A rental firm hires out security equipment to police forces for airports, stations and public squares. It needs a wheeled patrol robot that drives itself among people, watches all round, reads faces at a distance, screens for fever by heat picture, speaks, listens and shows red and blue lights. Each hire brings new, barely trained users, kerbs, vans and people who push or grab the robot. Between hires one fitter checks it and swaps its battery.

It charges at the firm's 48 V docks. These have two sprung contacts with 4 mm tips, one above the other and 20 mm apart, centred 189 mm above the floor and reaching 100 mm out. The robot may arrive 30 mm off to either side.

| Need | Target or limit |
|---|---|
| Volume | 200 a year |
| Cost | 15,000 dollars to build, 60,000 for tooling |
| Doors, lifts, vans | 800 wide, 1,100 long, 1,500 mm high in any pose |
| Mass | 120 kg |
| Running time | 8 h at an average of 200 W, 48 V system |
| Speed | 1.5 m/s |
| Ground | ramps of 10°, sills of 20 mm |
| Power lost on a 10° ramp | stands still; users cannot release it |
| Main cameras | at least 1.1 m high; turn without end at 50°/s; tilt 75° up and down |
| Touching a person at 0.3 m/s | stops before anything rigid reaches them |
| Emergency stop | to IEC 60204-1, at least 0.6 m high |
| Push on the head | 300 N without damage |
| Battery change | one person, no lift over 10 kg |
| Weather | steady rain, wheel spray, 0 to 40 °C |

## Design

## What a shift asks for

Eight hours at 200 W is 1,600 Wh, or 33 Ah at 48 V. I plan on 100 kg and check the drives at the limit of 120 kg. On a 10° ramp, two driven wheels of 464 mm then need 120 × 9.81 × sin 10° × 0.232 / 2 = 24 N m each. A 300 N push on the head acts 1,243 mm up.

## Where the wheels go

| Layout | Result |
|---|---|
| Two driven wheels in front, two castors behind | chosen: turns on the spot, and with the weight near the axle both driven wheels stay down on uneven ground |
| Four fixed wheels, skid-steered | on a 515 mm wheelbase, with friction 0.8 and 120 kg, turning takes 0.8 × 1,177 × 0.257 / 0.612 × 0.232 = 92 N m a side |
| Driven axle amidships, castors at both ends | a 20 mm sill under the front castors lifts the axle about 10 mm, so it needs suspension |

A 464 mm tyre meets a 20 mm sill at 24° and needs friction of 0.44. A 250 mm wheel would need 0.65, which is doubtful on wet stone. I buy 10 inch scooter wheels; their air tyres and those of the castors are the only suspension.

## Braking without going over the nose

Nothing supports the nose, so the 17 kg of battery stands low, just behind the axle, and the computer and network units sit over the castors. I estimate the centre of mass at 134 mm behind the axle and 402 mm high, still to be tested. The castors lift at 981 × 134 / 402 × 0.232 / 2 = 38 N m a wheel, or 41 N m if the robot comes out at 109 kg.

Braking must therefore lie between 24 and 38 N m. The drivers limit it to 34. A spring brake set to 0.76 N m gives 0.76 × 40 / 0.9 = 34 N m when power fails. A brake matched to the motor's 1.27 N m would give 56 and tip the robot. The 40:1 hypoid reducers run back freely; a self-locking gear would stop the wheels dead.

## From motor to tyre

Each 400 W servo motor gives 1.27 × 40 × 0.9 = 45.7 N m, taken as 45, with a peak of 71. Climbing the sill from rest takes about 41 N m.

- The reducer hangs on the wheel shaft, and a torque arm holds it on a pin. Only the axle bearings place the shaft.
- A threefold shock at 120 kg puts 1.3 kN on a wheel. It acts 39.5 mm outside the outer 6205 bearing and bends the 25 mm C45 shaft with 34 MPa.
- Peak torque twists the 21 mm that a keyway leaves with 39 MPa.
- Two M8 screws clamp the hub to a keyed sleeve. At 14 kN each they hold 2 × 14,000 × 0.15 × 0.05 = 210 N m. With them in, a dead robot moves only if some 290 N drags it against its brakes; a fitter who takes them out can roll it, and it then has no brake. The spring brakes need a hand release under the lid that closes when let go, so that the screws can stay in. How one grip frees both brakes is to be worked out.

## The last 36 mm before a person

Above 0.3 m/s the safety relay wants two separate "way clear" contacts, one from the ultrasonic sensors and one from the laser scanner. At 0.3 m/s a switch strip on a sprung bar is the last resort. Pressed in the middle, the strip switches at 25 N, before the two springs yield at 24 N each. Near an end of the bar one spring yields first, which costs about 7 mm more.

The robot runs 3 mm to switch, 6 mm in the 20 ms delay and 0.3² / (2 × 2.44) = 18 mm braking at 120 kg on the level. That is 27 mm in the middle, or 34 near an end, of the 36 that strip and bar give.

## A head that people will grab

A spur gear needs a holding brake. A single-start worm at 4.4° holds by itself, so I take a 42 mm stepper, a belt and a 60-tooth wheel, 75:1 in all, for both pan and tilt. A worm cannot be pushed back, so a disc spring lets its wheel slip at 8 N m.

| Axis | Needed | Available |
|---|---|---|
| Drive wheel | 24 N m on the ramp, 41 on the sill | 45 rated, 71 peak |
| Pan | 3 kg of pods at 135 mm, to 60°/s in 0.25 s: 0.23 N m, plus seal drag | 2.6 N m |
| Tilt | 3 kg, 10 mm out of balance: 0.3 N m | 2.6 N m |
| Wiper | 0.9 N at 35 mm, friction 1: 0.03 N m | 0.1 N m |

A 300 N push at the top of the tilted head puts 300 × 260.5 / 32 = 2.4 kN on the upper pan bearing, a 6805 with a static rating of about 2.6 kN. That is why the pan bearings stand 32 mm apart: at 19 mm the head would sit 13 mm lower, but the load would be 300 × 247.5 / 19 = 3.9 kN. Even at 32 mm only 6 % is left, which the bearing maker's rating has yet to confirm. The column is 156 mm across. Under a push at the tilt axis its socket, where the wall is 4 mm, sees 171 N m and about 2.4 MPa, so strength does not set its size; it also carries the ring of four cameras and the cables.

## Shells and frame on a 60,000 dollar tooling budget

Injection moulds for a lid 638 mm wide and a deeper tub would use up that budget. Vacuum forming needs one-sided tools and suits 200 a year, but asks for draft and round edges. Only the small pod ends, 400 of each a year, are moulded.

| Pieces | Material | Process |
|---|---|---|
| Tub, lid, cowl | ABS | vacuum-formed with 1.1 to 3° of draft, routed, painted |
| Posts, rails, cross tubes | S235 | 25.4 mm square tube, sawn, welded |
| Chassis pan; bridge | S235; S355 | laser-cut, the pan bent to a U |
| Shafts, drive sleeve, worm | C45 | turned |
| Worm wheel | phosphor bronze | turned, hobbed |
| Axle housing, hub, column, camera ring | 6061-T6 | turned |
| Pan base, head housing | A356 | sand-cast, machined |
| Pod body | 6063-T6 | extruded, bored |
| Pod bezel and back | ASA | injection-moulded |
| Charging block, camera carrier | PA12 | printed from powder |

Wheels, castors, motors, reducers, brakes, scanner, cameras, computer, router and relay are bought.

## Battery, dock and cables

One 40 Ah pack would weigh about 17 kg. Two 20 Ah modules of 8.4 and 8.3 kg keep to the lifting limit. They charge through two nickel-plated copper strips at the tail, whose port is dead until docked.

The bumper strip's short lead lies outside, behind its bar, and the leads of the fans and charging strips pass through the castors' open bay. The mast's bundle runs inside the column, through a slip ring at the pan spindle's foot, and on through the hollow tilt shaft. Ties on the frame lead the harnesses round the battery's way out.

## Building it and opening it again

1. Weld and coat the frame; fit gearmotors, drivers and power rail.
2. Fit the tested electronics tray, then the battery.
3. Raise the tub round the frame; push in the axles; add wheels, castors and bumper.
4. Fit cowl, scanner, column and lid.
5. Build the camera ring and the head on the bench and set them on top, the ring first.

For service the lid slides 280 mm up the column, still plugged in, and rests on two stays. With two straps off, the rear module lifts straight out, and the front one slides back and follows.

## Check against the brief

| Target | Verdict |
|---|---|
| 200 a year | the processes suit it; the hours of work in each robot are to be worked out |
| Cost, tooling | not costed, which must be done before release; formed shells, stock tube, bought drives and one worm drive for both head axes serve it |
| Size | met: 714 wide over the driven tyres and up to 750 with the castors turned outward, 955 long, 1,314 high, and about 1,358 with the head tilted |
| 120 kg | estimated at 100 kg, and at 115 once ballasted against a push; to be weighed |
| 8 h at 200 W, 48 V | met when new and warm: 1,920 Wh, 9.6 h; modules worn below 1,600 / 1,920 = 83 % miss it and must be replaced by then; at 0 °C to be tested |
| 1.5 m/s | met: 1.8 m/s |
| Ramps, sills | forwards, torque suffices; in reverse the drivers' limit of 34 N m falls short of the sill's 41, and a safe way back over it is to be worked out; grip to be tested |
| Standing without power | 34 N m against 24; to be tested. Cold reducers raise 34 to 38 N m, which leaves no margin against tipping at 100 kg; the supports named under the push must catch this too |
| No release by users | met: it takes tools |
| Camera height and movement | met: axis at 1,243 mm, endless pan at 60°/s, tilt 90° each way |
| All-round view, faces, fever, sound | four ring cameras of 109° overlap all round; the zoom camera's reach for faces, the heat camera's accuracy for fever and the range of speech and hearing aren't shown and are to be worked out |
| Touch at 0.3 m/s | missed: it stops in time only where a person meets the strip, on the level, by calculation, with 2 mm to spare near the bar's ends. Down a 10° ramp at 120 kg it is missed: braking alone takes 0.3² / (2 × 0.74) = 61 mm. Tail and sides have no strip. The strip is narrower than the tyres' track and passes over a foot, so neither a leg beyond its ends nor a foot in front of a tyre trips it. Strip and bar must span both tyres, where one spring yields about 12 mm, and allow for brakes a tenth weak, which take 0.3² / (2 × 0.495) = 91 mm. So they must give 3 + 6 + 91 + 12 = 112 mm, which makes the robot some 1,030 mm long, and carry a toe guard that trips them; whether it clears the foot of a ramp is to be checked; tail and sides need strips, whose depth is to be worked out |
| Emergency stop | height met: the button stands on the lid's deck over a yellow plate, with its red head 635 to 647 mm up. On the right flank, where the tub has depth for it, it would sit only 450 mm high. The relay cuts the drives' power after 1 s, but from 1.5 m/s down a 10° ramp at 120 kg the robot takes 1.5 / 0.74 = 2 s to stop. The delay must outlast that, and the circuit is still to be checked against IEC 60204-1 |
| 300 N push | missed: from behind, 981 × 0.134 / 1.243 = 106 N at the head already tips the robot over; from the side some 220 N does. Low ballast behind the axle must bring it to 115 kg, and supports just off the floor must catch it on every side, at least 300 × 1.358 / (115 × 9.81) = 0.36 m from the centre of mass with the head tilted. At the sides that is 720 mm across; the lean before they touch asks for more, and whether they then stay within 800 mm and clear sills and ramps is to be worked out. The head's strength is to be tested |
| Battery lift | met: 8.4 kg |
| Dock | sideways met: strips 20 mm apart, centred at 189 mm, clear of holes for 30 mm to each side. In height, strips of 10 mm leave the 4 mm tips 3 mm up or down; whether the air tyres sink less than that is to be worked out |
| Rain, spray, 0 to 40 °C | missed at the bumper: the slots for its arms are open, and rubber bellows must close them, whose depth is to be worked out with the longer bumper; the rest is to be tested |

The model that follows doesn't yet have the longer bumper with its toe guard and bellows, the strips at tail and sides, the ballast, the supports, the longer stop delay and the brakes' hand release, and I won't release it without them.

design.py (build123d, millimetres) builds the pieces and their assembly, and ends with product, the parts list, where each made piece names the folder of its shop programs. Its other words: bodies: what moves as one, the first standing still; joins: how the copies of a body hold; joints: a tree, each at 0 in the pose drawn; stops: copies that meet at the end of a range; couples: gears, screws, belts and cables; rolls: how it runs on the floor; springs: their two ends; order: each copy with the way it comes from, and how far; show: about six seconds of the product at work; along: threaded on before the wire is fixed; yearly: how many are made in a year; spec: the ratings, loads, sizes and flows of such a product; drives: what moves each axis; harnesses: wires and cables with their ends, holds and runs, cut to length. Part 1 of 6:

FILE: design.py
"""Police patrol robot: two driven wheels, two castors, a camera column and a pan-and-tilt head. +y is forward; the origin lies on the floor under the axle."""

import functools
import math

from build123d import *


# Wheels and axles
TYRE_D, TYRE_W, TRACK = 464, 102, 612  # 4.00-10 scooter tyre
BEAD_D, RIM_D, RIM_W, SPOKES, TREAD_BLOCKS = 254, 284, 64, 8, 36  # 10 x 2.50 rim
SPOKE_LINE = [(33, 0, 15), (82, 14, 11), (134, 24, 12)]  # radius, sweep and width
AXLE_Z = TYRE_D / 2
WHEEL_BOLT_CIRCLE, WHEEL_BOLTS, WHEEL_BOLT_START = 100, 4, 30  # they stand between the spokes
SHAFT_D, SHAFT_IN, SHAFT_OUT = 25, 94, 327
SEAT_D, HUB_KEYWAY = 25.01, 15.8  # ground k6 seat of a 25 mm bearing; DIN 6885 keyway, from the axis
AXLE_BEARINGS, AXLE_CLIP, HOUSING_OUT = (226, 259), 274, 285  # 6205 seats, DIN 472 groove
SLEEVE_IN, SLEEVE_OUT, DRIVE_FLANGE, AXLE_LAND = 286.5, 328, (290.5, 299.5), 30
HUB_FACE, HUB_D, HUB_PILOT, HUB_PLAY = 314, 124, 56, 0.2
BUSH_BORE, BUSH_WALL, BUSH_L, BUSH_IN, BUSH_TIGHT = 40, 2, 25, 1.5, 0.07  # ISO 3547 bush
DRIVE_SCREWS, DRIVE_THREADS = 2, 6  # on the wheel bolts' circle
HOUSING_D, HOUSING_BOLT_CIRCLE, HOUSING_FLANGE = 110, 90, 11
REDUCER_X, REDUCER_CENTRES, REDUCER_FOOT, REDUCER_FLANGE, DRIVE_RATIO = 146, 50, 60, 80, 40  # size 50 hypoid reducer
REDUCER_HALF, REDUCER_OUTPUT, REDUCER_PILOT, REDUCER_CIRCLE, REDUCER_GAP = 43, 46, 70, 85, 2  # it hangs on the wheel shaft, clear of the floor
TORQUE_ARM, TORQUE_ARM_T, TORQUE_BUSH, TORQUE_PIN_D, TORQUE_COLLAR = 100, 4, (28, 20), 12, (20, 7.5)
MOTOR_L, BRAKE_D, BRAKE_L, BRAKE_CIRCLE, BRAKE_SHAFT_D, BRAKE_KEY, BRAKE_FLANGE, BRAKE_DISC, BRAKE_LEAD_Z = 115, 56, 31, 48, 8, 2, 2, (40.5, 5), 16
AXLE_KEY, KEY_FLOOR, KEYS = (8, 7), SHAFT_D / 2 - 4, [(REDUCER_X, 50), (306.5, 36)]  # DIN 6885; place and length in reducer and sleeve
CASTOR_D, CASTOR_W, CASTOR_X, CASTOR_Y, TRAIL = 220, 65, 210, -460, 55  # 2.50-4 tyre
CASTOR_H, CASTOR_PLATE, CASTOR_HOLES = 265, (135, 110), (105, 80)

# Shells
WALL, EDGE_R, NOOK_R, TRIM_R, ARCH_SIDE_X = 3, 9, 12, 5.6, 242
LID_PLAN = [(275, -650), (319, -585), (319, -48), (110, 48)]
LID_LOW, LID_EAVES, LID_TOP, LID_CROWN_X, LID_DRAFT = 541, 596, 615, 215, 3
TUB_REAR, TUB_FRONT, TUB_WIDE, TUB_NARROW = -581, 235, 281, 243
TUB_PLAN = [(256, TUB_REAR), (TUB_WIDE, -549), (TUB_WIDE, -330), (TUB_NARROW, -268), (TUB_NARROW, TUB_FRONT)]
TUB_TOP, TUB_DRAFT, CHIN_Y, CHIN_ANGLE = 543, 1.1, 172, 49
TUB_FLANGE_T, GLUE_LINE, FILTER_T, FILTER_H = 2, 0.1, 3, 44
RIB_YS, RIB_T, RIB_DEPTH, RIB_LEG, RIB_FOOT, DAM_INSET, DAM_W = (-173, -315, -515), 10, 35, 32, 3, 6, 8
TUB_RIM = [(-62, 570), (-62, 531.5), (89, 531.5), (233.5, 406), (270, 406)]  # y, z, under the cowl
ARCH_REAR = [(75, 140), (75, 170), (95, 229), (ARCH_SIDE_X, 243), (320, 243)]  # x, z
ARCH_SIDE = [(-600, 243), (-540, 243), (-520, 268), (-410, 268), (-345, 225), (-292, 175), (-292, 140)]  # y, z
ARCH_FLOOR = [(75, -610), (75, -562), (42, -505), (42, -405), (115, -292), (320, -292)]  # x, y, room for the castor to swing
COWL_TOP, COWL_LOW, COWL_REAR, COWL_BROW, COWL_NOSE, COWL_LIP, COWL_DRAFT = 540, 396, -60, 92, (245, 408), 24, 1.5
COWL_PLAN = [(319, -100), (319, 168), (262, 203), (253, 245)]
PLINTH_X, PLINTH_Y = 64, 220
GRILLE_X, GRILLE_Z, GRILLE_HOLE, GRILLE_STEP = 184, 303, 6, 9
SONAR_FRONT, SONAR_REAR, SONAR_HORN, SONAR_PITCH, SONAR_BODY = (118, 308), (134, 272), (22, 40), 27, (52, 48)
VENTS, VENT_PITCH, VENT_UP, VENT_SIZE = 6, 54, 63.5, (28, 36)  # measured up the chin
VENT_Z, VENT_OPENING, VENT_PLATE, VENT_PLATE_UP, VENT_HOLES = 206, (306, 36), (316, 67), 59.5, [(-108, 32), (108, 32)]  # a driver reaches the screws under the bumper
STRIP_L, STRIP_W, STRIP_T, STRIP_PITCH, STRIP_SCREWS, CHARGE_Z = 110, 10, 6.35, 20, 80, 189
BLOCK_T, BLOCK_FLOOR, SLEEVE_HOLE = 6.5, 2, 7.5
BLOCK_L, BLOCK_HOLES = 138, [(-62, 0), (62, 0)]
SWITCH_Y, SWITCH_Z, STOP_AT, STOP_PLATE = -480, 450, (165, -420), (60, 1)  # the stop button stands on the deck, more than 0.6 m up
BUMPER_L, BUMPER_Y, BUMPER_Z, BUMPER_SECTION, BUMPER_ARM_X, BUMPER_ARM_W, BUMPER_ARM_T = 574, 258, 162, (25.4, 38.1), 185, 45, 6.35
# The bumper's arms slide back on sleeves, between glide washers, against two springs of 24 to 64 N
BUMPER_TRAVEL, ARM_TAIL, GUIDE_D, GUIDE_H, GUIDE_SLOTS, GLIDE_D, GLIDE_T = 25, 88, 12, 10, (19, 13), 30, 1.6  # the rear slot is wider, so that one end of the bar can yield alone
ARM_POST, PAN_POST, POST_NECK, POST_GROOVE_Z = (169, 94), (156, 164), 5, 18
RETURN_WIRE, RETURN_D, RETURN_COILS, RETURN_STRETCH = 1.6, 13, 24, 15
LIGHT_X, LIGHT_Y, LIGHT_SIZE = 106, -548, (185, 135)
AERIAL_X, AERIAL_Y, AERIAL_TOP = 161, -339, 1190
WHIP_AT, GNSS_AT, PROBE_AT, GNSS_SEAT = (0, -535), (-125, -48), (-45, -345), 6
SCANNER_Y, SCANNER_Z, SCANNER_D, PEDESTAL_D, PEDESTAL_WALL, PEDESTAL_CIRCLE = 158, 724, 103, 88.9, 3, 114

# Flat seals: the thickness of the sheet, and the gap that it is squeezed into
RUBBER_SEAL, LIGHT_SEAL, POD_SEAL, STRAP_PAD, STRIP_SEAL, COLUMN_SEAL = (1, 0.8), (1.5, 1), (3, 2), (6, 4.5), (8, 5.5), (8, 5)
COWL_SEAL_X, STRIP_SEAL_W, COLLAR_D, COLLAR_T, COLLAR_GRIP, COLLAR_LIP = 246.5, 10, 194, 1, 0.5, 10
AXLE_GASKET_D, AXLE_GASKET_T, AXLE_GASKET_GRIP = 132, 5, 2

# Frame
TUBE, TUBE_WALL, TUBE_R = 25.4, 1.6, 3
THIN, SHEET, PAN_T, PLATE, THICK = 1.52, 1.9, 3.42, 4.76, 9.53  # stock gauges
PAN_X, PAN_REAR, PAN_FRONT, PAN_HIGH, PAN_R, PAN_HOLE = 222, -288, 172, 295, 4, 44
PAN_TOP = AXLE_Z - REDUCER_FOOT - REDUCER_GAP
PAN_LOW = PAN_TOP - PAN_T
BOSS_D, FLOOR_BOSS, TAIL_BOSS, TAIL_PLATE, TAIL_PLATE_T = 15.875, 6.5, 27, (68, 44), 3.04
TAIL_BOSS_Z, TAIL_BOSS_PITCH = 499, 46
TUB_LOW = PAN_LOW - FLOOR_BOSS - WALL
BRIDGE_TOP = COWL_TOP - WALL
RAIL_X, RAIL_Z, LOW_RAIL_Z = PAN_X - PAN_T - TUBE / 2, BRIDGE_TOP - PLATE - TUBE / 2, CASTOR_H + THICK + TUBE / 2
FRONT_POST_Y, MID_POST_Y, REAR_POST_Y, BRIDGE_TUBE_Y, LONG_POST = 75, -262, -541.6, -168, 324
REAR_FLOOR_Z = LOW_RAIL_Z + TUBE / 2
TOP_RAIL, LOW_RAIL, CROSS_TUBE = FRONT_POST_Y - REAR_POST_Y + TUBE, MID_POST_Y - REAR_POST_Y, 2 * RAIL_X - TUBE
SHORT_POST = RAIL_Z - TUBE / 2 - REAR_FLOOR_Z - THIN
LID_SCREW_YS, LID_SCREW_Z, BRACKET_W = (-150, -420), 563, 30
LID_LIFT, STAY_Y, STAY_W, STAY_T, STAY_PLAY, STAY_REST = 280, -192.5, 16, 3.04, 0.6, (34, 16)
BREAKER_AT, BREAKER_SIZE, BREAKER_PLATE, BREAKER_PITCH = (-248, -370), (19, 50, 48), (70, 56), 24
# The battery is two modules that stand back to back. The rear one lifts straight out, between the bridge's cross tube and the tray; the front one then slides back into its place
BATTERY, BATTERY_Y, STRAP_X, STRAP_W, STRAP_T, STRAP_R, STRAP_FOOT = (280, 85, 210), -188, 45, 25.4, PLATE, 5, 16
BATTERY_STOP, REAR_STOP_X, END_STOP_Y, STRAP_LIP, STRAP_PAD_W, HANDLE = (10, 60), 80, -138, 18, 12, (130, 50)
BUFFER_D, BUFFER_H, BUFFER_Z = 20, 15, 270
MOUNT_H, TRAY_Y, TRAY_SIZE, TRAY_MOUNTS = 20, -407, (360, 236), (184, 216)
TRAY_SLOTS, TRAY_SLOT_L, TRAY_SLOT_PITCH, SKIRT_SIZE, SKIRT_W = {-164: 7, -70: 16, 1: 12, 66: 12}, 46, 58, (352, 192), 8  # place and width of each row of slots
TRAY_TOP = REAR_FLOOR_Z + THIN + MOUNT_H + SHEET
BULKHEAD_X, GROMMET_AT, FLOOR_GROMMET_AT = 249, (166, 284), (-36, -558)
FAN_X, FAN_Y, FAN, FAN_HOLES = 45, -352, 60, 50
DIN_Y, DIN_L = 130, 320  # EN 60715 rail, 35 x 7.5
CONTROLLER_AT, CONTROLLER_SIZE, CONTROLLER_HOLES, BOARD_T = (120, -407), (90, 140), (80, 65), 1.6

# Column
COLUMN_Y, COLUMN_D, SEAM_Z, SEAM_H, RING_LOW, RING_TOP, RING_D = -64, 156, 668, COLUMN_SEAL[1], 905, 1039, 168
COLUMN_BORE, SOCKET_D, SPIGOT_BORE, SPIGOT_H, FOOT_SPIGOT_H = 146.05, 148, 136, 22, 60
RELIEF, RAMP, COLUMN_MOUTH, BARREL_MOUTH = 0.6, 1.4, 12.5, 7.3  # a bore is wider where its O-ring passes the screw holes, and a ramp leads on to the seat
RING_SEAM = (RING_D - 1, 925, 926.1)  # root, from, to
FOOT_FLANGE_D, FOOT_FLAT, FOOT_CIRCLE, CABLE_WAY_D = 208, 92, 182, 126
RING_GROOVE = (145.6, RING_LOW - 19, RING_LOW - 16.85)  # for a 1.5 mm O-ring, inboard of the screws: root, from, to
WINDOW_Z, WINDOW_D, WINDOW_SEAT, WINDOW_HOLE, CARRIER_Z, CARRIER_SCREW_Z = 966, 38, 79, 30, 934, 941
FLANGE, FLANGE_R, FLANGE_T, FLANGE_HOLES = 168, 19, 12.7, 130
CAP_HOLE, CAP_CIRCLE, MASK_HOLE, MASK_T = 136, 158, 28, 1
CAP_Z = RING_TOP + RUBBER_SEAL[1]
BASE_Z = CAP_Z + FLANGE_T + RUBBER_SEAL[1]

# Head
PAN_Z, TILT_Z, NECK_D, BARREL_D, BARREL_X, CHEEK_X, CHEEK_SCREW_X, NECK_BLEND = 1110, 1243, 157, 142, 79, 82, 74, 4.5
BARREL_BORE, CHEEK_IN, HEAD_WALL, HEAD_FLOOR_Z, DECK_Z = 130, 65, 5, 1152, 1092
SPINDLE_D, SPINDLE_BORE, SPINDLE_FLANGE, SPINDLE_CIRCLE, SPINDLE_PILOT, SEAL_LAND = 25, 16, 70, 59, 44, 28
PAN_BEARINGS, PAN_CLIP, PAN_HUB_TOP, SPACER_RADII = (1094, 1126), 1133, 1144, (16.7, 18.45)  # 6805 seats, DIN 472 groove
INNER_SPACER_RADII, SPACER_NECK = (12.55, 14.35, 16.5), 3  # bore, ends, and the collar that centres it in the outer spacer
TILT_SHAFT_X, TILT_SHAFT_BORE, TILT_WINDOW_X, TILT_WINDOW, FLAT_R, FLAT_W, POD_SET_X = 104, 15.875, 12, (36, 13), 12, 8, 98
POD_X, POD_R, POD_HALF, POD_REAR, POD_FRONT, BEZEL_T, BACK_T = 135, 53, 48, -96, 90, 8, 6
POD_WALL, POD_SIDE, POD_SPIGOT, CAP_FLOOR, POD_HUB_D, POD_HUB_FLANGE, POD_HUB_HOLES = 3, 5, 14, 3.5, 36, 60, (42, 24)
POD_SCREW_IN, BRACKET_BOSS, SHIELD_CORNER, POD_LEAD_IN = 8, 3, 5, 1
SHIELD_R, SHIELD_T, SHIELD_RISE, SHIELD_SWEEP, SHIELD_LEG, SHIELD_L, SHIELD_Y, SHIELD_HOLES, SHIELD_SCREW_Z = 51, 1.21, 7, 150, 29, 196, 0, 120, -6
GLASS_R, GLASS_HALF, GLASS_T, WIPER_DROP, WIPER_PARK, WIPER_HUB_D, WIPER_HUB_H, BLADE_X, BLADE_L = 44, 41, 2, 36, 42, 13, 9.5, 35, 46
# The wiper's arm is a leaf that is bent 6 degrees further than it sits, and so presses the middle of the blade on the glass with 0.9 N
LEAF_T, LEAF_W, LEAF_KNEE, LEAF_R, LEAF_SLOPE, LEAF_FREE, LEAF_HOLES = 0.3, 6, 9, 2, 4, 6, [(-4.2, 0), (4.2, 0)]
EYE_R, EYE_WRAP, BLADE_PIN_SEAT, YOKE_W, YOKE_LOW, YOKE_H, YOKE_FORK, BLADE_HEAD, BLADE_LIP = 1.3, 300, 2.6, 4.4, 2.5, 3, 10, (2, 1.2), 0.6

# Worm drive of pan and tilt, about the middle of its wheel; the wall that carries it lies at z = DRIVE_WALL
MODULE, WHEEL_TEETH, WHEEL_FACE, WORM_D, WORM_L, BACKLASH = 1, 60, 8, 13, 20, 0.04  # the axis has 0.08 degrees of play
LEAD_ANGLE = math.degrees(math.asin(MODULE / WORM_D))
WHEEL_D = MODULE * WHEEL_TEETH / math.cos(math.radians(LEAD_ANGLE))
LEAD = math.pi * WHEEL_D / WHEEL_TEETH
WORM_Y, WORM_TIP, DRIVE_WALL, WHEEL_SET_Z, MAGNET_Y = -36.6, 0.66, 14, 8.5, 23
# The wheel is held between the hub's flange and a disc spring of 1790 N, and slips at about 8 N m when the head is forced
CLUTCH_D, SLEEVE_D, SLEEVE_END, SPRING_H, CLUTCH_NUT_H = 56, 28, -11.5, 2.8, 4.5  # M28 x 1; the spring is 3.45 high when free
STOP_PIN_R, STOP_PIN_SEAT, STOP_PIN_IN, STOP_SLOT_W, STOP_SLOT_HALF, STOP_SLOT_Z = 25, 5.98, 9, 7.94, 93, 8.5  # the tilt's hard stops lie at 95 degrees each way
LUG_IN, LUG_OUT, LUG_FAR, LUG_LOW, LUG_YS, HOLDER_X, HOLDER_EDGE, HOLDER_FOOT = 18, 24, -26, -12, (-52, -26.4), 38, -19.5, 9
WORM_SEAT, HOLDER_HOLES, MOTOR_PLATE_HOLES = 15.99, [(33, -24), (-33, -44)], [(-48, 4), (-48, -7)]
# The holder swings on one dowel, which moves the worm 0.3 either way. It is closed on a 0.02 foil at the wheel's high spot, and its screws then hold five times the moment at which the clutch slips
HOLDER_DOWELS, DOWEL_SEAT, DOWEL_IN, HOLDER_SLOT, HOLDER_THREAD = [(32, -48)], 2.98, 5, (4.763, 1), 10  # the slot's width and travel
MOTOR_TEETH, WORM_TEETH, BELT_CENTRES, PULLEY_X = 16, 20, 37, 28  # GT2 belt of 55 teeth
NEMA_HOLES, NEMA_PILOT, BELT_TAKE_UP = 31, 22, 2  # NEMA 17
AXIS_BOARD_PLAN, AXIS_BOARD_HOLES, AXIS_BOARD_POST = [(48, 16), (48, 38), (24, 57)], [(-42, 22), (42, 22), (0, 52)], 30
SLIP_POSTS, SLIP_POST, SLIP_HOLES = [(-44, 0), (44, 0)], 40, [(-17, 0), (17, 0)]
ROTOR_ROOM, ROTOR_PEG, FORK_W, FORK_L = (18, 10), (3, 11.5), 3.175, 6  # the slip ring's rotor stands free in the spindle's foot, whose slot only turns it by its peg

SIDES = (-1, 1)
X, Y, Z = Vector(1, 0, 0), Vector(0, 1, 0), Vector(0, 0, 1)
CUT = Mode.SUBTRACT
THREAD = {2: (0.4, 1.6), 3: (0.5, 2.5), 4: (0.7, 3.3), 5: (0.8, 4.2), 6: (1, 5), 8: (1.25, 6.8), 10: (1.5, 8.5)}  # pitch, tap drill

# Bought electrical units: width, length, height, place, and the sockets on top as (kind, x, y)
SOCKETS = {"RJ45": (12, 9), "SMA": (6, 6), "XT90": (21, 10), "XT60": (16, 8), "D-sub 25": (40, 9), "JST XH 2": (8, 5), "JST XH 4": (13, 5), "JST XH 6": (18, 5),
           "JST PH 3": (8, 4), "JST PH 4": (10, 4.5), "JST PA 6": (14, 5.5), "Mini-Fit 2x2": (10, 10), "Mini-Fit 2x3": (14, 10), "pluggable 5.08 2": (11, 9)}
UNITS = {
    "Computer": (80, 190, 130, [(-120, TRAY_Y)], {"power": ("pluggable 5.08 2", -22, 75), "sound": ("JST XH 4", -22, 45), "ring": ("D-sub 25", 5, 12), "net": ("RJ45", 20, -30), "serial": ("JST PH 3", 20, -70),
                                                  "clear": ("JST XH 2", -22, -15)}),
    "Ethernet switch": (50, 150, 95, [(-35, TRAY_Y)], {"zoom": ("RJ45", -11, 58), "heat": ("RJ45", 11, 58), "scanner": ("RJ45", 0, 25), "pc": ("RJ45", 0, -8), "router": ("RJ45", 0, -35), "power": ("JST XH 2", 0, -62)}),
    "Router": (45, 150, 80, [(35, TRAY_Y)], {"gnss": ("SMA", -10, 60), "left": ("SMA", -10, 35), "right": ("SMA", 10, 35), "whip": ("SMA", 0, 5), "net": ("RJ45", 0, -35), "power": ("JST XH 2", 0, -62)}),
    "Servo driver": (34, 118, 76, [(-50, 10), (50, 10)], {"power": ("XT60", 0, 46), "can": ("JST PH 3", 0, 18), "run": ("JST PA 6", 0, 3), "encoder": ("JST XH 6", 0, -12), "motor": ("Mini-Fit 2x3", 0, -42)})}
LINK_SOCKETS = {"link": ("XT90", 84, 0), "sync": ("JST PH 4", 110, 0)}
BATTERY_SOCKETS = {"Battery": {"power": ("XT90", -100, 16), "charge": ("XT60", -100, -20), "key": ("JST XH 2", -126, -22), "can": ("JST PH 3", 126, -22), **LINK_SOCKETS}, "Second battery": LINK_SOCKETS}
# Units on the rail: x, width, height, terminals in each of the two rows and their pitch
RAIL_UNITS = {"Plus block": (-125, 36, 50, 3, 10), "Minus block": (-87, 36, 50, 3, 10), "Contactor": (-41, 52, 66, 5, 10), "Safety relay": (23, 72, 90, 18, 3.81),
              "Converter 24 V": (83, 44, 56, 4, 10), "Converter 12 V": (125, 36, 56, 2, 10)}
TERMINAL_ROW, RAIL_STOP_XS = 28, (-146, 146)

# Headers of the two boards: JST series, place, turn, nets from pin 1
BUS = ["HEAD_24V", "GND", "MAST_12V", "RS485_A", "RS485_B"]
CONTROLLER_PLUGS = {
    "J1": ("VH", (-22, 58), 0, ["+12V", "GND"]),
    "J2": ("XH", (-36, -36), 90, ["NET_12V", "GND", "", "NET_12V", "GND"]),
    "J3": ("XH", (-3, 58), 0, BUS),
    "J4": ("XH", (36, -32), 90, ["AUX_12V", "RED", "AUX_12V", "BLUE", "+5V", "PROBE", "GND"]),
    "J5": ("PH", (-36, 36), 90, ["FAN_12V", "FANS"] * 2),
    "J6": ("PH", (20, 58), 0, ["CAN_H", "CAN_L", "GND"] * 3),
    "J7": ("PH", (-18, -58), 0, ["TX", "RX", "GND"]),
    "J8": ("PH", (36, 28), 90, ["+5V", "PING1", "ECHO1", "GND", "+5V", "PING2", "ECHO2", "GND"]),
    "J9": ("XH", (14, -58), 0, ["+5V", "PING3", "ECHO3", "GND", "+5V", "PING4", "ECHO4", "GND"]),
    "J10": ("PH", (36, -12.5), 90, [*BUS[:2], "BUMP", "CLEAR_SEEN", "TEST_A", "CLEAR_A"])}
AXIS_PLUGS = {
    "J1": ("XH", (34, 33), 0, BUS),
    "J2": ("XH", (27, 22), 0, BUS),
    "J3": ("PH", (-42.5, 33), 90, ["A1", "A2", "B1", "B2"]),
    "J4": ("PH", (15, 51), 0, ["MAST_12V", "GND", "MAST_12V", "GND", "+5V", "WIPE", "GND"])}


def tan(angle):
    return math.tan(math.radians(angle))


def at(origin, way=Z, x=None):
    """A place whose z points along way."""
    return Location(Plane(origin, x_dir=x, z_dir=way))


def grid(dx, dy, x=0, y=0):
    return [(x + i * dx / 2, y + j * dy / 2) for i in SIDES for j in SIDES]


def polar(d, count, start=0, x=0, y=0):
    return [(x + d / 2 * math.cos(a), y + d / 2 * math.sin(a)) for a in (math.radians(start + 360 * k / count) for k in range(count))]


def level(spots, z, way=Z):
    return [at((x, y, z), way, X) for x, y in spots]


def around(d, count, start, z):
    """Places that face outward on a drum about Z."""
    return [at((x, y, z), (x, y, 0), (-y, x, 0)) for x, y in polar(d, count, start)]


def each(frames, places):
    return [frame * place for frame in frames for place in places]


def both(half):
    return [*half, *[(-x, y) for x, y in half[::-1]]]


def mitre(a, b, c, by):
    u, v = (Vector(b) - Vector(a)).normalized(), (Vector(c) - Vector(b)).normalized()
    shift = Vector(-u.Y - v.Y, u.X + v.X) * (by / (1 + u.dot(v)))
    return b[0] + shift.X, b[1] + shift.Y


def inset(corners, by):
    """A counter-clockwise outline, moved inward."""
    return [mitre(a, b, c, by) for a, b, c in zip(corners[-1:] + corners[:-1], corners, corners[1:] + corners[:1])]


def outline(corners, plane=Plane.XY, rounds=()):
    """A polygon; rounds lists (corner, radius)."""
    clockwise = sum(a[0] * b[1] - a[1] * b[0] for a, b in zip(corners, corners[1:] + corners[:1])) < 0
    with BuildSketch(plane) as sketch:
        Polygon(*(corners[::-1] if clockwise else corners), align=None)
        for corner, radius in rounds:
            fillet(sketch.vertices().sort_by_distance((*corner, 0))[0], radius)
    return sketch.sketch


def turned(profile, mode=Mode.ADD):
    """Revolves (radius, z) about Z."""
    revolve(outline(profile, Plane.XZ), Axis.Z, mode=mode)


def slab(w, l, z0, z1, r=0, spots=((0, 0),), mode=Mode.ADD, plane=Plane.XY):
    with BuildSketch(plane.offset(z0)) as sketch:
        with Locations(*spots):
            RectangleRounded(w, l, r) if r else Rectangle(w, l)
    extrude(sketch.sketch, z1 - z0, dir=plane.z_dir, mode=mode)


def boss(d, z0, z1, spots=((0, 0),), mode=Mode.ADD, plane=Plane.XY):
    with BuildSketch(plane.offset(z0)) as sketch:
        with Locations(*spots):
            Circle(d / 2)
    extrude(sketch.sketch, z1 - z0, dir=plane.z_dir, mode=mode)


def slots(width, travel, z0, z1, spots=((0, 0),), plane=Plane.XY):
    """Slotted holes along the plane's Y."""
    with BuildSketch(plane.offset(z0)) as sketch:
        with Locations(*spots):
            SlotCenterToCenter(travel, width, rotation=90)
    extrude(sketch.sketch, z1 - z0, dir=plane.z_dir, mode=CUT)


def hexagon(flats, z0, z1, mode=Mode.ADD, plane=Plane.XY):
    with BuildSketch(plane.offset(z0)) as sketch:
        RegularPolygon(flats / 2, 6, major_radius=False)
    extrude(sketch.sketch, z1 - z0, dir=plane.z_dir, mode=mode)


def drill(d, depth, places, start=-1):
    """Holes down the z of each place."""
    with Locations(*[p * Pos(0, 0, -(start + depth) / 2) for p in places]):
        Cylinder(d / 2, depth - start, mode=CUT)


def blind_thread(size, length, places):
    pitch, core = THREAD[size]
    drill(size, length, places)
    drill(core, length + 2 * pitch, places)


def folded(corners, t, radius, y0, y1):
    """Sheet that is bent about lines along Y: one face runs through corners (x, z), with the metal on its left."""
    ends = [tuple(2 * Vector(a) - Vector(b))[:2] for a, b in (corners[:2], corners[:-3:-1])]
    run = [ends[0], *corners, ends[1]]
    other = [mitre(a, b, c, t) for a, b, c in zip(run, run[1:], run[2:])]
    rounds = []
    for a, b, c, twin in zip(corners, corners[1:], corners[2:], other[1:]):
        left = (Vector(b) - Vector(a)).cross(Vector(c) - Vector(b)).Z > 0
        rounds += [(b, radius + t * left), (twin, radius + t * (not left))]
    extrude(outline(corners + other[::-1], Plane.XZ.offset(-y0), rounds), y1 - y0, dir=Y)


def on_tub(x, y, z, way):
    """A place on the tub's drafted outside, above the point x, y of its floor plan."""
    return at(Vector(x, y, z) + way * (z - TUB_LOW) * tan(TUB_DRAFT), way - Z * tan(TUB_DRAFT), Z.cross(way))


# Places that several pieces share
AXLES = [at((0, 0, AXLE_Z), X * s, Z) for s in SIDES]
REDUCERS = [Pos(s * REDUCER_X, 0, AXLE_Z) for s in SIDES]
TORQUE_ARMS = [at((0, 0, AXLE_Z), X * s, -Y) for s in SIDES]
TORQUE_EYES = each(TORQUE_ARMS, [Pos(TORQUE_ARM, 0)])
WHEEL_BOLT_SPOTS = polar(WHEEL_BOLT_CIRCLE, WHEEL_BOLTS, WHEEL_BOLT_START)
DRIVE_SCREW_SPOTS, DRIVE_THREAD_SPOTS = [polar(WHEEL_BOLT_CIRCLE, count, WHEEL_BOLT_START + 360 / SPOKES) for count in (DRIVE_SCREWS, DRIVE_THREADS)]
MOTORS = each(REDUCERS, [Pos(0, -REDUCER_CENTRES, REDUCER_FLANGE)])
BRAKES, BRAKE_HOLES = each(MOTORS, [Pos(0, 0, MOTOR_L)]), polar(BRAKE_CIRCLE, 3, 30)
CASTORS = [Pos(s * CASTOR_X, CASTOR_Y, CASTOR_H) for s in SIDES]
MAST, HEAD, SCANNER = Pos(0, COLUMN_Y, 0), Pos(0, COLUMN_Y, TILT_Z), Pos(0, SCANNER_Y, 0)
CHEEKS = [HEAD * at((0, 0, 0), X * s, Z * -s) for s in SIDES]
DRIVES = [MAST * Pos(0, 0, DECK_Z - DRIVE_WALL), CHEEKS[0] * Pos(0, 0, CHEEK_IN - DRIVE_WALL)]
PODS = [HEAD * Pos(s * POD_X, 0, 0) for s in SIDES]
POD_BODIES = [PODS[0] * Rot(0, 180, 0), PODS[1]]
WIPER_SEAT = at((0, POD_FRONT, -WIPER_DROP), Y, X)
WIPER = PODS[1] * WIPER_SEAT
WORM_AXIS, STEPPER_FACE = at((0, WORM_Y, 0), X, Y), at((LUG_OUT, WORM_Y, -BELT_CENTRES), X, Y)
GRILLES = [on_tub(s * GRILLE_X, TUB_FRONT, GRILLE_Z, Y) for s in SIDES]
GRILLE_HOLES = each(GRILLES, level([(0, 0), *[p for k in (1, 2, 3) for p in polar(2 * k * GRILLE_STEP, 6 * k)]], 0))
SONARS = [on_tub(s * x, y, z, way) for (x, z), y, way in ((SONAR_FRONT, TUB_FRONT, Y), (SONAR_REAR, TUB_REAR, -Y)) for s in SIDES]
SONAR_EYES = [(s * SONAR_PITCH / 2, 0) for s in SIDES]
SONAR_WINDOW = (SONAR_HORN[0] + 0.6, SONAR_HORN[1] - SONAR_HORN[0])  # width and travel
FRONT_HORNS, REAR_HORNS = [[(s * x + u, z) for s in SIDES for u, v in SONAR_EYES] for x, z in (SONAR_FRONT, SONAR_REAR)]
CHARGER = on_tub(0, TUB_REAR, CHARGE_Z, -Y)
CHARGER_HOLES = each([CHARGER], level(grid(STRIP_SCREWS, STRIP_PITCH), 0))
BLOCK_SCREWS = each([CHARGER], level(BLOCK_HOLES, 0))
KEY_SWITCH = on_tub(-TUB_WIDE, SWITCH_Y, SWITCH_Z, -X)
TAIL_BOSS_XS = [s * x for s in SIDES for x in (RAIL_X, RAIL_X - TAIL_BOSS_PITCH)]
TAIL_SCREWS = [at(on_tub(x, TUB_REAR - 0.15, TAIL_BOSS_Z, -Y).position, -Y) for x in TAIL_BOSS_XS]
FLOOR_SPOTS = [(s * x, y) for s in SIDES for x, y in ((190, -250), (190, -100), (130, 100))]
TUB_SCREWS = level(FLOOR_SPOTS, TUB_LOW, -Z) + TAIL_SCREWS
LID_SCREWS = [at((s * (LID_PLAN[1][0] - (LID_SCREW_Z - LID_LOW) * tan(LID_DRAFT)), y, LID_SCREW_Z), (s, 0, tan(LID_DRAFT))) for s in SIDES for y in LID_SCREW_YS]
LIGHT_SPOTS = [(s * LIGHT_X, LIGHT_Y) for s in SIDES]
LIGHT_HOLES = [(-60, 0), (60, 0)]
LIGHT_SCREW_SPOTS = [(x + u, y + v) for x, y in LIGHT_SPOTS for u, v in LIGHT_HOLES]
AERIAL_SPOTS = [(s * AERIAL_X, AERIAL_Y) for s in SIDES]
STUD_SPOTS = [WHIP_AT, GNSS_AT, PROBE_AT]
COWL_SPOTS = [(s * 125, -10) for s in SIDES]
PEDESTAL_Z, PEDESTAL_SPOTS = COWL_TOP + RUBBER_SEAL[1], polar(PEDESTAL_CIRCLE, 4, 45, 0, SCANNER_Y)
PEDESTAL_TOP = SCANNER_Z - RUBBER_SEAL[1] - PLATE
SCANNER_HOLES, SCANNER_CABLE_WAY = [(-27, 0), (27, 0)], 30
REDUCER_HOLES = [at((s * REDUCER_HALF, y, z), X * s) for s in SIDES for y, z in polar(REDUCER_CIRCLE, 4, 45)]
STAY_PIVOTS = [at((s * (RAIL_X - TUBE / 2), STAY_Y, RAIL_Z), X * -s, -Y) for s in SIDES]
BREAKER_SEAT = Pos(*BREAKER_AT, RAIL_Z - TUBE / 2 - SHEET)
STRAPS = [at((s * STRAP_X, BATTERY_Y + BATTERY[1], PAN_TOP), Z, -Y) for s in SIDES] + [at((s * BATTERY[0] / 2, BATTERY_Y, PAN_TOP), Z, X * -s) for s in SIDES]
STRAP_SPOTS = [tuple((strap * Pos(-STRAP_FOOT, 0)).position)[:2] for strap in STRAPS]
REAR_STOPS = [at((s * REAR_STOP_X, BATTERY_Y - BATTERY[1] - STRAP_PAD[1] - BATTERY_STOP[0] / 2, PAN_TOP), Z, Y) for s in SIDES]
BUMPER_ARM_HOLES = (110, 155)
BUMPER_SPOTS = [(s * BUMPER_ARM_X, y) for s in SIDES for y in BUMPER_ARM_HOLES]
ARM_LOW = PAN_TOP + GLIDE_T
ARM_TOP = ARM_LOW + BUMPER_ARM_T
ARM_SLOTS, ARM_SLOT = [(s * BUMPER_ARM_X, ARM_LOW + 5.5) for s in SIDES], (BUMPER_ARM_W + 9, 14)  # x and z
ARM_POST_SPOTS, PAN_POST_SPOTS = [[(s * x, y) for s in SIDES] for x, y in (ARM_POST, PAN_POST)]
SPRING_POSTS = level(ARM_POST_SPOTS, ARM_TOP) + level(PAN_POST_SPOTS, PAN_TOP)
SPRING_GROOVES = [[post.position + Z * POST_GROOVE_Z for post in SPRING_POSTS[k::2]] for k in (0, 1)]
VENT_SPOTS = [((k - (VENTS - 1) / 2) * VENT_PITCH, VENT_UP) for k in range(VENTS)]
CHIN = at((0, CHIN_Y, TUB_LOW), (0, tan(CHIN_ANGLE), -1), -X)
VENT_SCREWS = each([CHIN], level(VENT_HOLES, 0))
BULKHEAD = at((0, PAN_REAR, 0), -Y, X)
BUFFER_SPOTS = [(s * REAR_STOP_X, BUFFER_Z) for s in SIDES]
DIN_SPOTS = [(s * (DIN_L / 2 - 6), DIN_Y) for s in SIDES]
MOUNT_SPOTS = grid(*TRAY_MOUNTS, 0, TRAY_Y)
FAN_SPOTS = [(s * FAN_X, FAN_Y) for s in SIDES]
FAN_SCREW_SPOTS = [p for x, y in FAN_SPOTS for p in grid(FAN_HOLES, FAN_HOLES, x, y)]
EAR_SPOTS = {name: [(x, y + s * (l / 2 + 7)) for x, y in spots for s in SIDES] for name, (w, l, h, spots, sockets) in UNITS.items()}
TRAY_SPOTS = EAR_SPOTS["Computer"] + EAR_SPOTS["Ethernet switch"] + EAR_SPOTS["Router"]
CONTROLLER_HOLE_SPOTS = [(i * CONTROLLER_HOLES[0] / 2, j * CONTROLLER_HOLES[1]) for i in SIDES for j in (-1, 0, 1)]
CONTROLLER_SPOTS = [(CONTROLLER_AT[0] + x, CONTROLLER_AT[1] + y) for x, y in CONTROLLER_HOLE_SPOTS]
FOOT_SCREWS, RING_SCREWS = [around(COLUMN_D, 4, 45, z) for z in (SEAM_Z + SEAM_H + 11, RING_LOW - 8)]
WINDOWS = around(2 * WINDOW_SEAT, 8, 0, WINDOW_Z)
RING_CAMERAS = around(120, 4, 45, WINDOW_Z)
RING_CAMERA_HOLES = [at((s * 7, -12, -9), -Y) for s in SIDES]
MICROPHONES = around(144, 4, 0, WINDOW_Z)
CARRIER_SCREWS = around(RING_D, 4, 0, CARRIER_SCREW_Z)
CHEEK_SCREWS = [at((x, y, CHEEK_SCREW_X), (x, y, 0)) for a in (75, 105) for x, y in polar(BARREL_D, 2, a)]
POD_END_SCREWS = [at((0, y, s * POD_R), Z * s) for y in (POD_REAR + POD_SCREW_IN, POD_FRONT - POD_SCREW_IN) for s in SIDES]
POD_HUB_SCREWS = [at((-POD_HALF, y, z), -X) for y, z in grid(*POD_HUB_HOLES)]
POD_SHIELD_HOLES = [at((SHIELD_R, y, z), X) for y, z in grid(SHIELD_HOLES, 2 * SHIELD_SCREW_Z, SHIELD_Y)]
POD_CAMERA_SPOTS, POD_CAMERA_LOW = [(0, 32), (0, 60)], -24
WIPER_HOLES, CAMERA_BRACKET_HOLES = [(-7, 0), (7, 0)], [(-16.5, 0), (16.5, 0)]


def on_post(k, z, kind="Long"):
    s, y = ([(s, y) for s in SIDES for y in (FRONT_POST_Y, MID_POST_Y)] if kind == "Long" else [(s, REAR_POST_Y) for s in SIDES])[k - 1]
    return f"{kind} post-{k}", at((s * (RAIL_X - TUBE / 2), y, z), X * -s, Z)


def under_tube(k, x):
    return f"Cross tube-{k}", at((x, (FRONT_POST_Y, BRIDGE_TUBE_Y, REAR_POST_Y)[k - 1], RAIL_Z - TUBE / 2), -Z, X)


def under_bridge(x):
    return "Bridge-1", at((x, COLUMN_Y - 28, BRIDGE_TOP - PLATE), -Z, Y)


def in_tub(x, z, way=Y):
    return "Tub-1", on_tub(x, TUB_FRONT if way == Y else TUB_REAR, z, way) * at((0, 0, -WALL), -Z, Y)


# Tie mounts: the piece that each is stuck on, and its place, with y along the cable. They lead every harness round the battery's way out
TIE_MOUNTS = {
    "breaker": on_post(2, 355), "reset": on_post(1, 435), "link front": on_post(3, 475), "link rear": on_post(4, 475), "can front": on_post(3, 378),
    "battery": on_post(1, 340), "key": on_post(2, 435), "charge front": on_post(2, 395), "charge rear": on_post(1, 345, "Short"), "charge tail": in_tub(-90, 335, -Y),
    "supply front": on_post(3, 400), "supply rear": on_post(4, 400), "sonar front": on_post(3, 425), "sonar rear": on_post(4, 425), "stop front": on_post(3, 450), "stop rear": on_post(4, 450),
    "can": on_post(4, 378), "sonar post": on_post(2, 370, "Short"), "sonar tail": in_tub(0, 365, -Y), "sonar right": in_tub(60, 355), "sonar left": in_tub(-60, 355),
    "computer front": on_post(1, 457), "computer rear": on_post(2, 457), "sound front": under_tube(1, -165), "sound rear": under_tube(2, -181), "sound left": in_tub(-72, 382),
    "sound right": in_tub(72, 382), "scanner front": under_tube(1, 90), "scanner rear": under_tube(2, 181), "ring": under_tube(2, -161), "mast": under_tube(2, 161), "lid": under_tube(3, 125),
    "clear front": on_post(1, 479), "clear rear": on_post(2, 479), "bumper": in_tub(115, 255), "ring bridge": under_bridge(-90), "mast bridge": under_bridge(90),
    "gnss": ("Cross tube-2", at((-155, BRIDGE_TUBE_Y, RAIL_Z + TUBE / 2), Z, X)),
    "left motor": ("Reducer case-1", REDUCERS[0] * at((25, 10, REDUCER_FOOT), Z, Y)), "right motor": ("Reducer case-2", REDUCERS[1] * at((-25, 10, REDUCER_FOOT), Z, Y)),
    "fans": ("Rear floor-1", at((110, -305, REAR_FLOOR_Z), -Z, Y)), "head": ("Head housing-1", MAST * at((26, 30, HEAD_FLOOR_Z + 8), Z, Y))}
TIE_POST, MAST_POST, MAST_POST_D = (0, -18), (-14, 38.5), 6  # on the camera carrier
COLUMN_MOUNT = MAST * at((0, COLUMN_BORE / 2, 770), -Y, X)


# Shells
def drafted(plan, wall, datum, angle, low, high):
    prism = extrude(outline(inset(both(plan), wall), Plane.XY.offset(low)), high - low)
    draft(prism.faces().filter_by(Axis.Z, reverse=True), Plane.XY.offset(datum), angle)


def round_edges(body, chosen, radius, wall, nook):
    """Rounds the chosen edges; the upright one in the nook of each side is hollow."""
    def in_nook(edge):
        return math.dist((abs(edge.center().X), edge.center().Y), nook) < 14 and abs((edge % 0.5).Z) > 0.9

    fillet(body.edges().filter_by(in_nook), NOOK_R + wall)
    fillet(body.edges().filter_by(lambda e: chosen(e) and not in_nook(e)), radius - wall)


@functools.cache
def tub_body(wall, top):
    with BuildPart() as body:
        drafted(TUB_PLAN, wall, TUB_LOW, -TUB_DRAFT, TUB_LOW - 10, top)
        side = [(-700, TUB_LOW), (CHIN_Y, TUB_LOW), (300, TUB_LOW + (300 - CHIN_Y) * tan(CHIN_ANGLE)), (300, 700), (-700, 700)]
        extrude(outline(inset(side, wall), Plane.YZ), 400, both=True, mode=Mode.INTERSECT)
        round_edges(body, lambda e: e.center().Z < top - 1, EDGE_R, wall, TUB_PLAN[3])
    return body.part


def make_tub():
    with BuildPart() as arch:
        extrude(outline(ARCH_REAR + [(320, 140)], Plane.XZ.offset(610), [(ARCH_REAR[2], TRIM_R)]), 62, dir=Y)
        extrude(outline(ARCH_SIDE + [(-600, 140)], Plane.YZ.offset(ARCH_SIDE_X), [(p, TRIM_R) for p in ARCH_SIDE[2:6]]), 70, dir=X)
        extrude(outline(ARCH_FLOOR + [(320, -610)], Plane.XY.offset(140), [(p, TRIM_R) for p in ARCH_FLOOR[2:5]]), 30, dir=Z)
    with BuildPart() as tub:
        add(tub_body(0, TUB_TOP))
        add(tub_body(WALL, TUB_TOP + 10), mode=CUT)
        extrude(outline(TUB_RIM + [(270, 570)], Plane.YZ, [(TUB_RIM[1], TRIM_R), (TUB_RIM[3], TRIM_R)]), 400, both=True, mode=CUT)
        add(arch.part, mode=CUT)
        mirror(arch.part, Plane.YZ, mode=CUT)
        boss(HOUSING_D + 6, -300, 300, [(0, AXLE_Z)], CUT, Plane.YZ)
        slab(*VENT_OPENING, -250, -180, TRIM_R, [(0, VENT_Z)], CUT, Plane.XZ)
        slab(*ARM_SLOT, -250, -CHIN_Y, TRIM_R, ARM_SLOTS, CUT, Plane.XZ)
        slots(*SONAR_WINDOW, -TUB_FRONT - 10, -TUB_FRONT + 10, FRONT_HORNS, Plane.XZ)
        slots(*SONAR_WINDOW, -TUB_REAR - 10, -TUB_REAR + 10, REAR_HORNS, Plane.XZ)
        drill(GRILLE_HOLE, 5, GRILLE_HOLES)
        drill(3.4, 5, BLOCK_SCREWS)
        drill(SLEEVE_HOLE, 5, CHARGER_HOLES)
        drill(19.5, 5, [KEY_SWITCH])
        drill(7, 5, TUB_SCREWS)  # wide for the frame's tolerance and for heat
        drill(5, 5, VENT_SCREWS)
    return tub.part


def make_tub_flange():  # closes the lid's overhang from below
    with BuildPart() as flange:
        extrude(outline(inset(both(LID_PLAN), WALL + 2)), TUB_FLANGE_T)
        extrude(outline(inset(both(TUB_PLAN), WALL - (TUB_TOP - TUB_LOW) * tan(TUB_DRAFT))), TUB_FLANGE_T, mode=CUT)
        slab(700, 200, 0, TUB_FLANGE_T, spots=[(0, COWL_REAR + 98)], mode=CUT)
    return flange.part


def make_vent_cover():  # it comes off from outside, and frees the filter
    with BuildPart() as cover:
        slab(*VENT_PLATE, 0, THIN, 6, [(0, VENT_PLATE_UP)])
        slab(*VENT_SIZE, 0, THIN, 5, VENT_SPOTS, CUT)
        boss(4.5, 0, THIN, VENT_HOLES, CUT)
    return cover.part


def make_vent_guard():  # backs the filter and keeps fingers out
    with BuildPart() as guard:
        slab(*VENT_PLATE, 0, THIN, 6, [(0, VENT_PLATE_UP)])
        slots(8, VENT_SIZE[1] - 6, 0, THIN, [(x + k * 10.5, y) for x, y in VENT_SPOTS for k in (-1, 0, 1)])
        boss(5.4, 0, THIN, VENT_HOLES, CUT)  # M4 clinch nuts
    return guard.part


def make_vent_filter():  # lies loose in the chin's opening, between cover and guard
    with BuildPart() as mat:
        slab(VENT_OPENING[0], FILTER_H, 0, FILTER_T, 7)
    return mat.part


def make_axle_gasket():  # closes the tub round the axle housing
    return make_ring(AXLE_GASKET_D, HOUSING_D - 2 * AXLE_GASKET_GRIP, AXLE_GASKET_T)


@functools.cache
def lid_body(wall, low):
    with BuildPart() as body:
        drafted(LID_PLAN, wall, LID_LOW, LID_DRAFT, low, LID_TOP + 10)
        crown = both([(330, 480), (330, LID_EAVES), (LID_CROWN_X, LID_TOP)])
        extrude(outline(inset(crown, wall), Plane.XZ), 700, both=True, mode=Mode.INTERSECT)
        fillet(body.edges().filter_by(lambda e: e.center().Z > low + 1), EDGE_R - wall)
    return body.part

def make_lid():
    with BuildPart() as lid:
        add(lid_body(0, LID_LOW))
        add(lid_body(WALL, LID_LOW - 10), mode=CUT)
        drill(COLUMN_D + 2, 5, level([(0, COLUMN_Y)], LID_TOP))
        drill(16.5, 5, level(AERIAL_SPOTS + LIGHT_SPOTS, LID_TOP))  # N-type bulkhead; the lights' plugs
        drill(12.5, 5, level(STUD_SPOTS, LID_TOP))
        drill(22.4, 5, level([STOP_AT], LID_TOP))
        drill(6, 5, level(LIGHT_SCREW_SPOTS, LID_TOP))
        drill(7, 5, LID_SCREWS)
    return lid.part


RIB_H = LID_TOP - WALL - RAIL_Z - TUBE / 2 - RIB_FOOT


def make_lid_rib():  # bonded under the deck, it stands on both top rails
    half = LID_CROWN_X - 1
    arch = both([(half - RIB_LEG, -RIB_DEPTH), (half - RIB_LEG, -RIB_H), (half, -RIB_H), (half, 0)])
    with BuildPart() as rib:
        extrude(outline(arch, rounds=[(arch[0], 20), (arch[-1], 20)]), RIB_T)
    return rib.part


def make_lid_collar():  # its lip grips the column, and slides up it with the lid
    return make_ring(COLLAR_D, COLUMN_D - 2 * COLLAR_GRIP, COLLAR_T)


def make_collar_ring():  # holds the collar off the deck, so that its lip is free to fold both ways
    return make_ring(COLLAR_D, COLUMN_D + 2 * COLLAR_LIP, TUB_FLANGE_T)


def make_light_gasket():
    with BuildPart() as gasket:
        slab(LIGHT_SIZE[0] - 2, LIGHT_SIZE[1] - 2, 0, LIGHT_SEAL[0], 19)
        slab(LIGHT_SIZE[0] - 22, LIGHT_SIZE[1] - 22, 0, LIGHT_SEAL[0], 9, mode=CUT)
    return gasket.part


COWL_SLOPE = (COWL_TOP - COWL_NOSE[1]) / (COWL_NOSE[0] - COWL_BROW)
COWL_LIP_Z = COWL_TOP - COWL_LIP + COWL_PLAN[0][0] * tan(COWL_DRAFT)
COWL_HEEL = (COWL_BROW - 8 + (COWL_LIP_Z - 418) / COWL_SLOPE, 418)  # the lip ends square behind the tyre
COWL_TRIM = [(COWL_REAR - 20, COWL_LIP_Z), (COWL_BROW - 8, COWL_LIP_Z), COWL_HEEL, (COWL_HEEL[0], 385)]  # each lip is cut square to the opposite side


@functools.cache
def cowl_body(wall, low):
    with BuildPart() as plinth:
        drafted([(PLINTH_X, 40), (PLINTH_X, 260)], wall, COWL_TOP, LID_DRAFT, COWL_LOW, COWL_TOP + 10)
        side = [(0, COWL_LOW - 10), (COWL_NOSE[0] - 2, COWL_LOW - 10), (PLINTH_Y, COWL_TOP), (0, COWL_TOP)]
        extrude(outline(inset(side, wall), Plane.YZ), 100, both=True, mode=Mode.INTERSECT)
        fillet(plinth.edges().filter_by(lambda e: e.center().Z > COWL_LOW + 1 and e.center().Y > 50), EDGE_R - 3 - wall)
    with BuildPart() as body:
        drafted(COWL_PLAN, wall, COWL_LOW, COWL_DRAFT, low, COWL_TOP + 10)
        side = [(-150, 300), (260, 300), (260, COWL_TOP - (260 - COWL_BROW) * COWL_SLOPE), (COWL_BROW, COWL_TOP), (-150, COWL_TOP)]
        extrude(outline(inset(side, wall), Plane.YZ), 400, both=True, mode=Mode.INTERSECT)
        round_edges(body, lambda e: e.center().Z > low + 1, EDGE_R - 2, wall, COWL_PLAN[2])
        add(plinth.part)
    return body.part


def foot_outline(room=0):
    """The column's foot flange, with a flat toward the cowl's dam."""
    with BuildSketch() as sketch:
        Circle(FOOT_FLANGE_D / 2 + room)
        with Locations((0, FOOT_FLAT + room + 20)):
            Rectangle(FOOT_FLANGE_D, 40, mode=CUT)
        fillet(sketch.vertices().group_by(Axis.Y)[-1], 6 + room)
    return sketch.sketch


def make_cowl():
    with BuildPart() as offcut:
        extrude(outline([*COWL_TRIM, (COWL_TRIM[0][0], COWL_TRIM[-1][1])], Plane(Rot(0, COWL_DRAFT, 0) * at((200, 0, 0), X, Y)), [(p, 7.2) for p in COWL_TRIM[1:3]]), 150)
    with BuildSketch(Plane(MAST).offset(COWL_TOP)) as notch:
        add(foot_outline(2))
    with BuildPart() as cowl:
        add(cowl_body(0, COWL_LOW))
        add(cowl_body(WALL, COWL_LOW - 10), mode=CUT)
        slab(700, 100, COWL_LOW, COWL_TOP, spots=[(0, COWL_REAR - 50)], mode=CUT)
        add(offcut.part, mode=CUT)
        mirror(offcut.part, Plane.YZ, mode=CUT)
        extrude(notch.sketch, -5, mode=CUT)
        drill(40, 5, level([(0, SCANNER_Y)], COWL_TOP))
        drill(6, 5, level(PEDESTAL_SPOTS, COWL_TOP))
        drill(7, 5, level(COWL_SPOTS, COWL_TOP))
    return cowl.part


def make_cowl_dam():  # behind the lid's skirt, it turns the rain on the cowl aside
    with BuildPart() as dam:
        extrude(outline(inset(both(LID_PLAN), DAM_INSET)), RIB_T)
        extrude(outline(inset(both(LID_PLAN), DAM_INSET + DAM_W)), RIB_T, mode=CUT)
        slab(600, -2 * COWL_REAR, 0, RIB_T, mode=Mode.INTERSECT)
    return dam.part


def make_cowl_seal():  # between the cowl and the tub's rim, against the tyre's spray; x is forward and y up
    def under(depth):
        brow = COWL_BROW - depth * math.tan(math.atan(COWL_SLOPE) / 2)
        nose = TUB_RIM[3][0]
        return [(COWL_REAR, COWL_TOP - depth), (brow, COWL_TOP - depth), (nose, COWL_TOP - depth - (nose - brow) * COWL_SLOPE)]

    with BuildPart() as seal:
        extrude(outline(under(WALL) + under(WALL + STRIP_SEAL[0])[::-1], rounds=[(under(WALL)[1], EDGE_R - 2 - WALL)]), STRIP_SEAL_W)
    return seal.part


def make_charging_block():
    with BuildPart() as block:
        slab(BLOCK_L, 2 * STRIP_PITCH + 2, 0, BLOCK_T, 5)
        chamfer(block.edges().group_by(Axis.Z)[-1], 1.5)
        slab(STRIP_L + 0.6, STRIP_W + 0.6, BLOCK_FLOOR, BLOCK_T, 2, [(0, s * STRIP_PITCH / 2) for s in SIDES], CUT)
        boss(SLEEVE_HOLE, 0, BLOCK_T, grid(STRIP_SCREWS, STRIP_PITCH), CUT)  # brass sleeves carry the current and the screws' force
        boss(3.4, 0, BLOCK_T, BLOCK_HOLES, CUT)
    return block.part


def make_charging_strip():
    with BuildPart() as strip:
        slab(STRIP_L, STRIP_W, 0, STRIP_T, 2)
        boss(4, 0, STRIP_T, [(s * STRIP_SCREWS / 2, 0) for s in SIDES], CUT)
    return strip.part


def box_tube(w, h, length):
    with BuildPart() as tube:
        slab(w, h, 0, length, TUBE_R)
        slab(w - 2 * TUBE_WALL, h - 2 * TUBE_WALL, 0, length, TUBE_R - TUBE_WALL, mode=CUT)
    return tube.part


BUMPER_LEAD_X = BUMPER_ARM_X + 32
BUMPER_ARM_SECTION = [(ARM_TAIL, ARM_LOW), (BUMPER_Y - BUMPER_ARM_T, ARM_LOW), (BUMPER_Y - BUMPER_ARM_T, 144)]
ARM_GUIDES = [(hole + BUMPER_TRAVEL / 2, BUMPER_TRAVEL + GUIDE_D + play, width) for hole, play, width in zip(BUMPER_ARM_HOLES, (2, 0), GUIDE_SLOTS)]  # middle, length, width; the front slot's ends are the stops
ARM_THREADS = level([(ARM_POST[1], s * (BUMPER_ARM_X - ARM_POST[0])) for s in SIDES], ARM_TOP)  # the inboard one takes the spring's post
SPRING_SPAN = (SPRING_GROOVES[0][1] - SPRING_GROOVES[0][0]).length
RETURN_L = round(SPRING_SPAN + POST_NECK + RETURN_WIRE, 1)  # over both hooks


def make_bumper_bar():
    with BuildPart() as bar:
        add(box_tube(*BUMPER_SECTION, BUMPER_L))
        boss(10, -20, 20, [(0, BUMPER_L / 2 + BUMPER_LEAD_X)], CUT, Plane.YZ)  # the switch strip's lead
    return bar.part
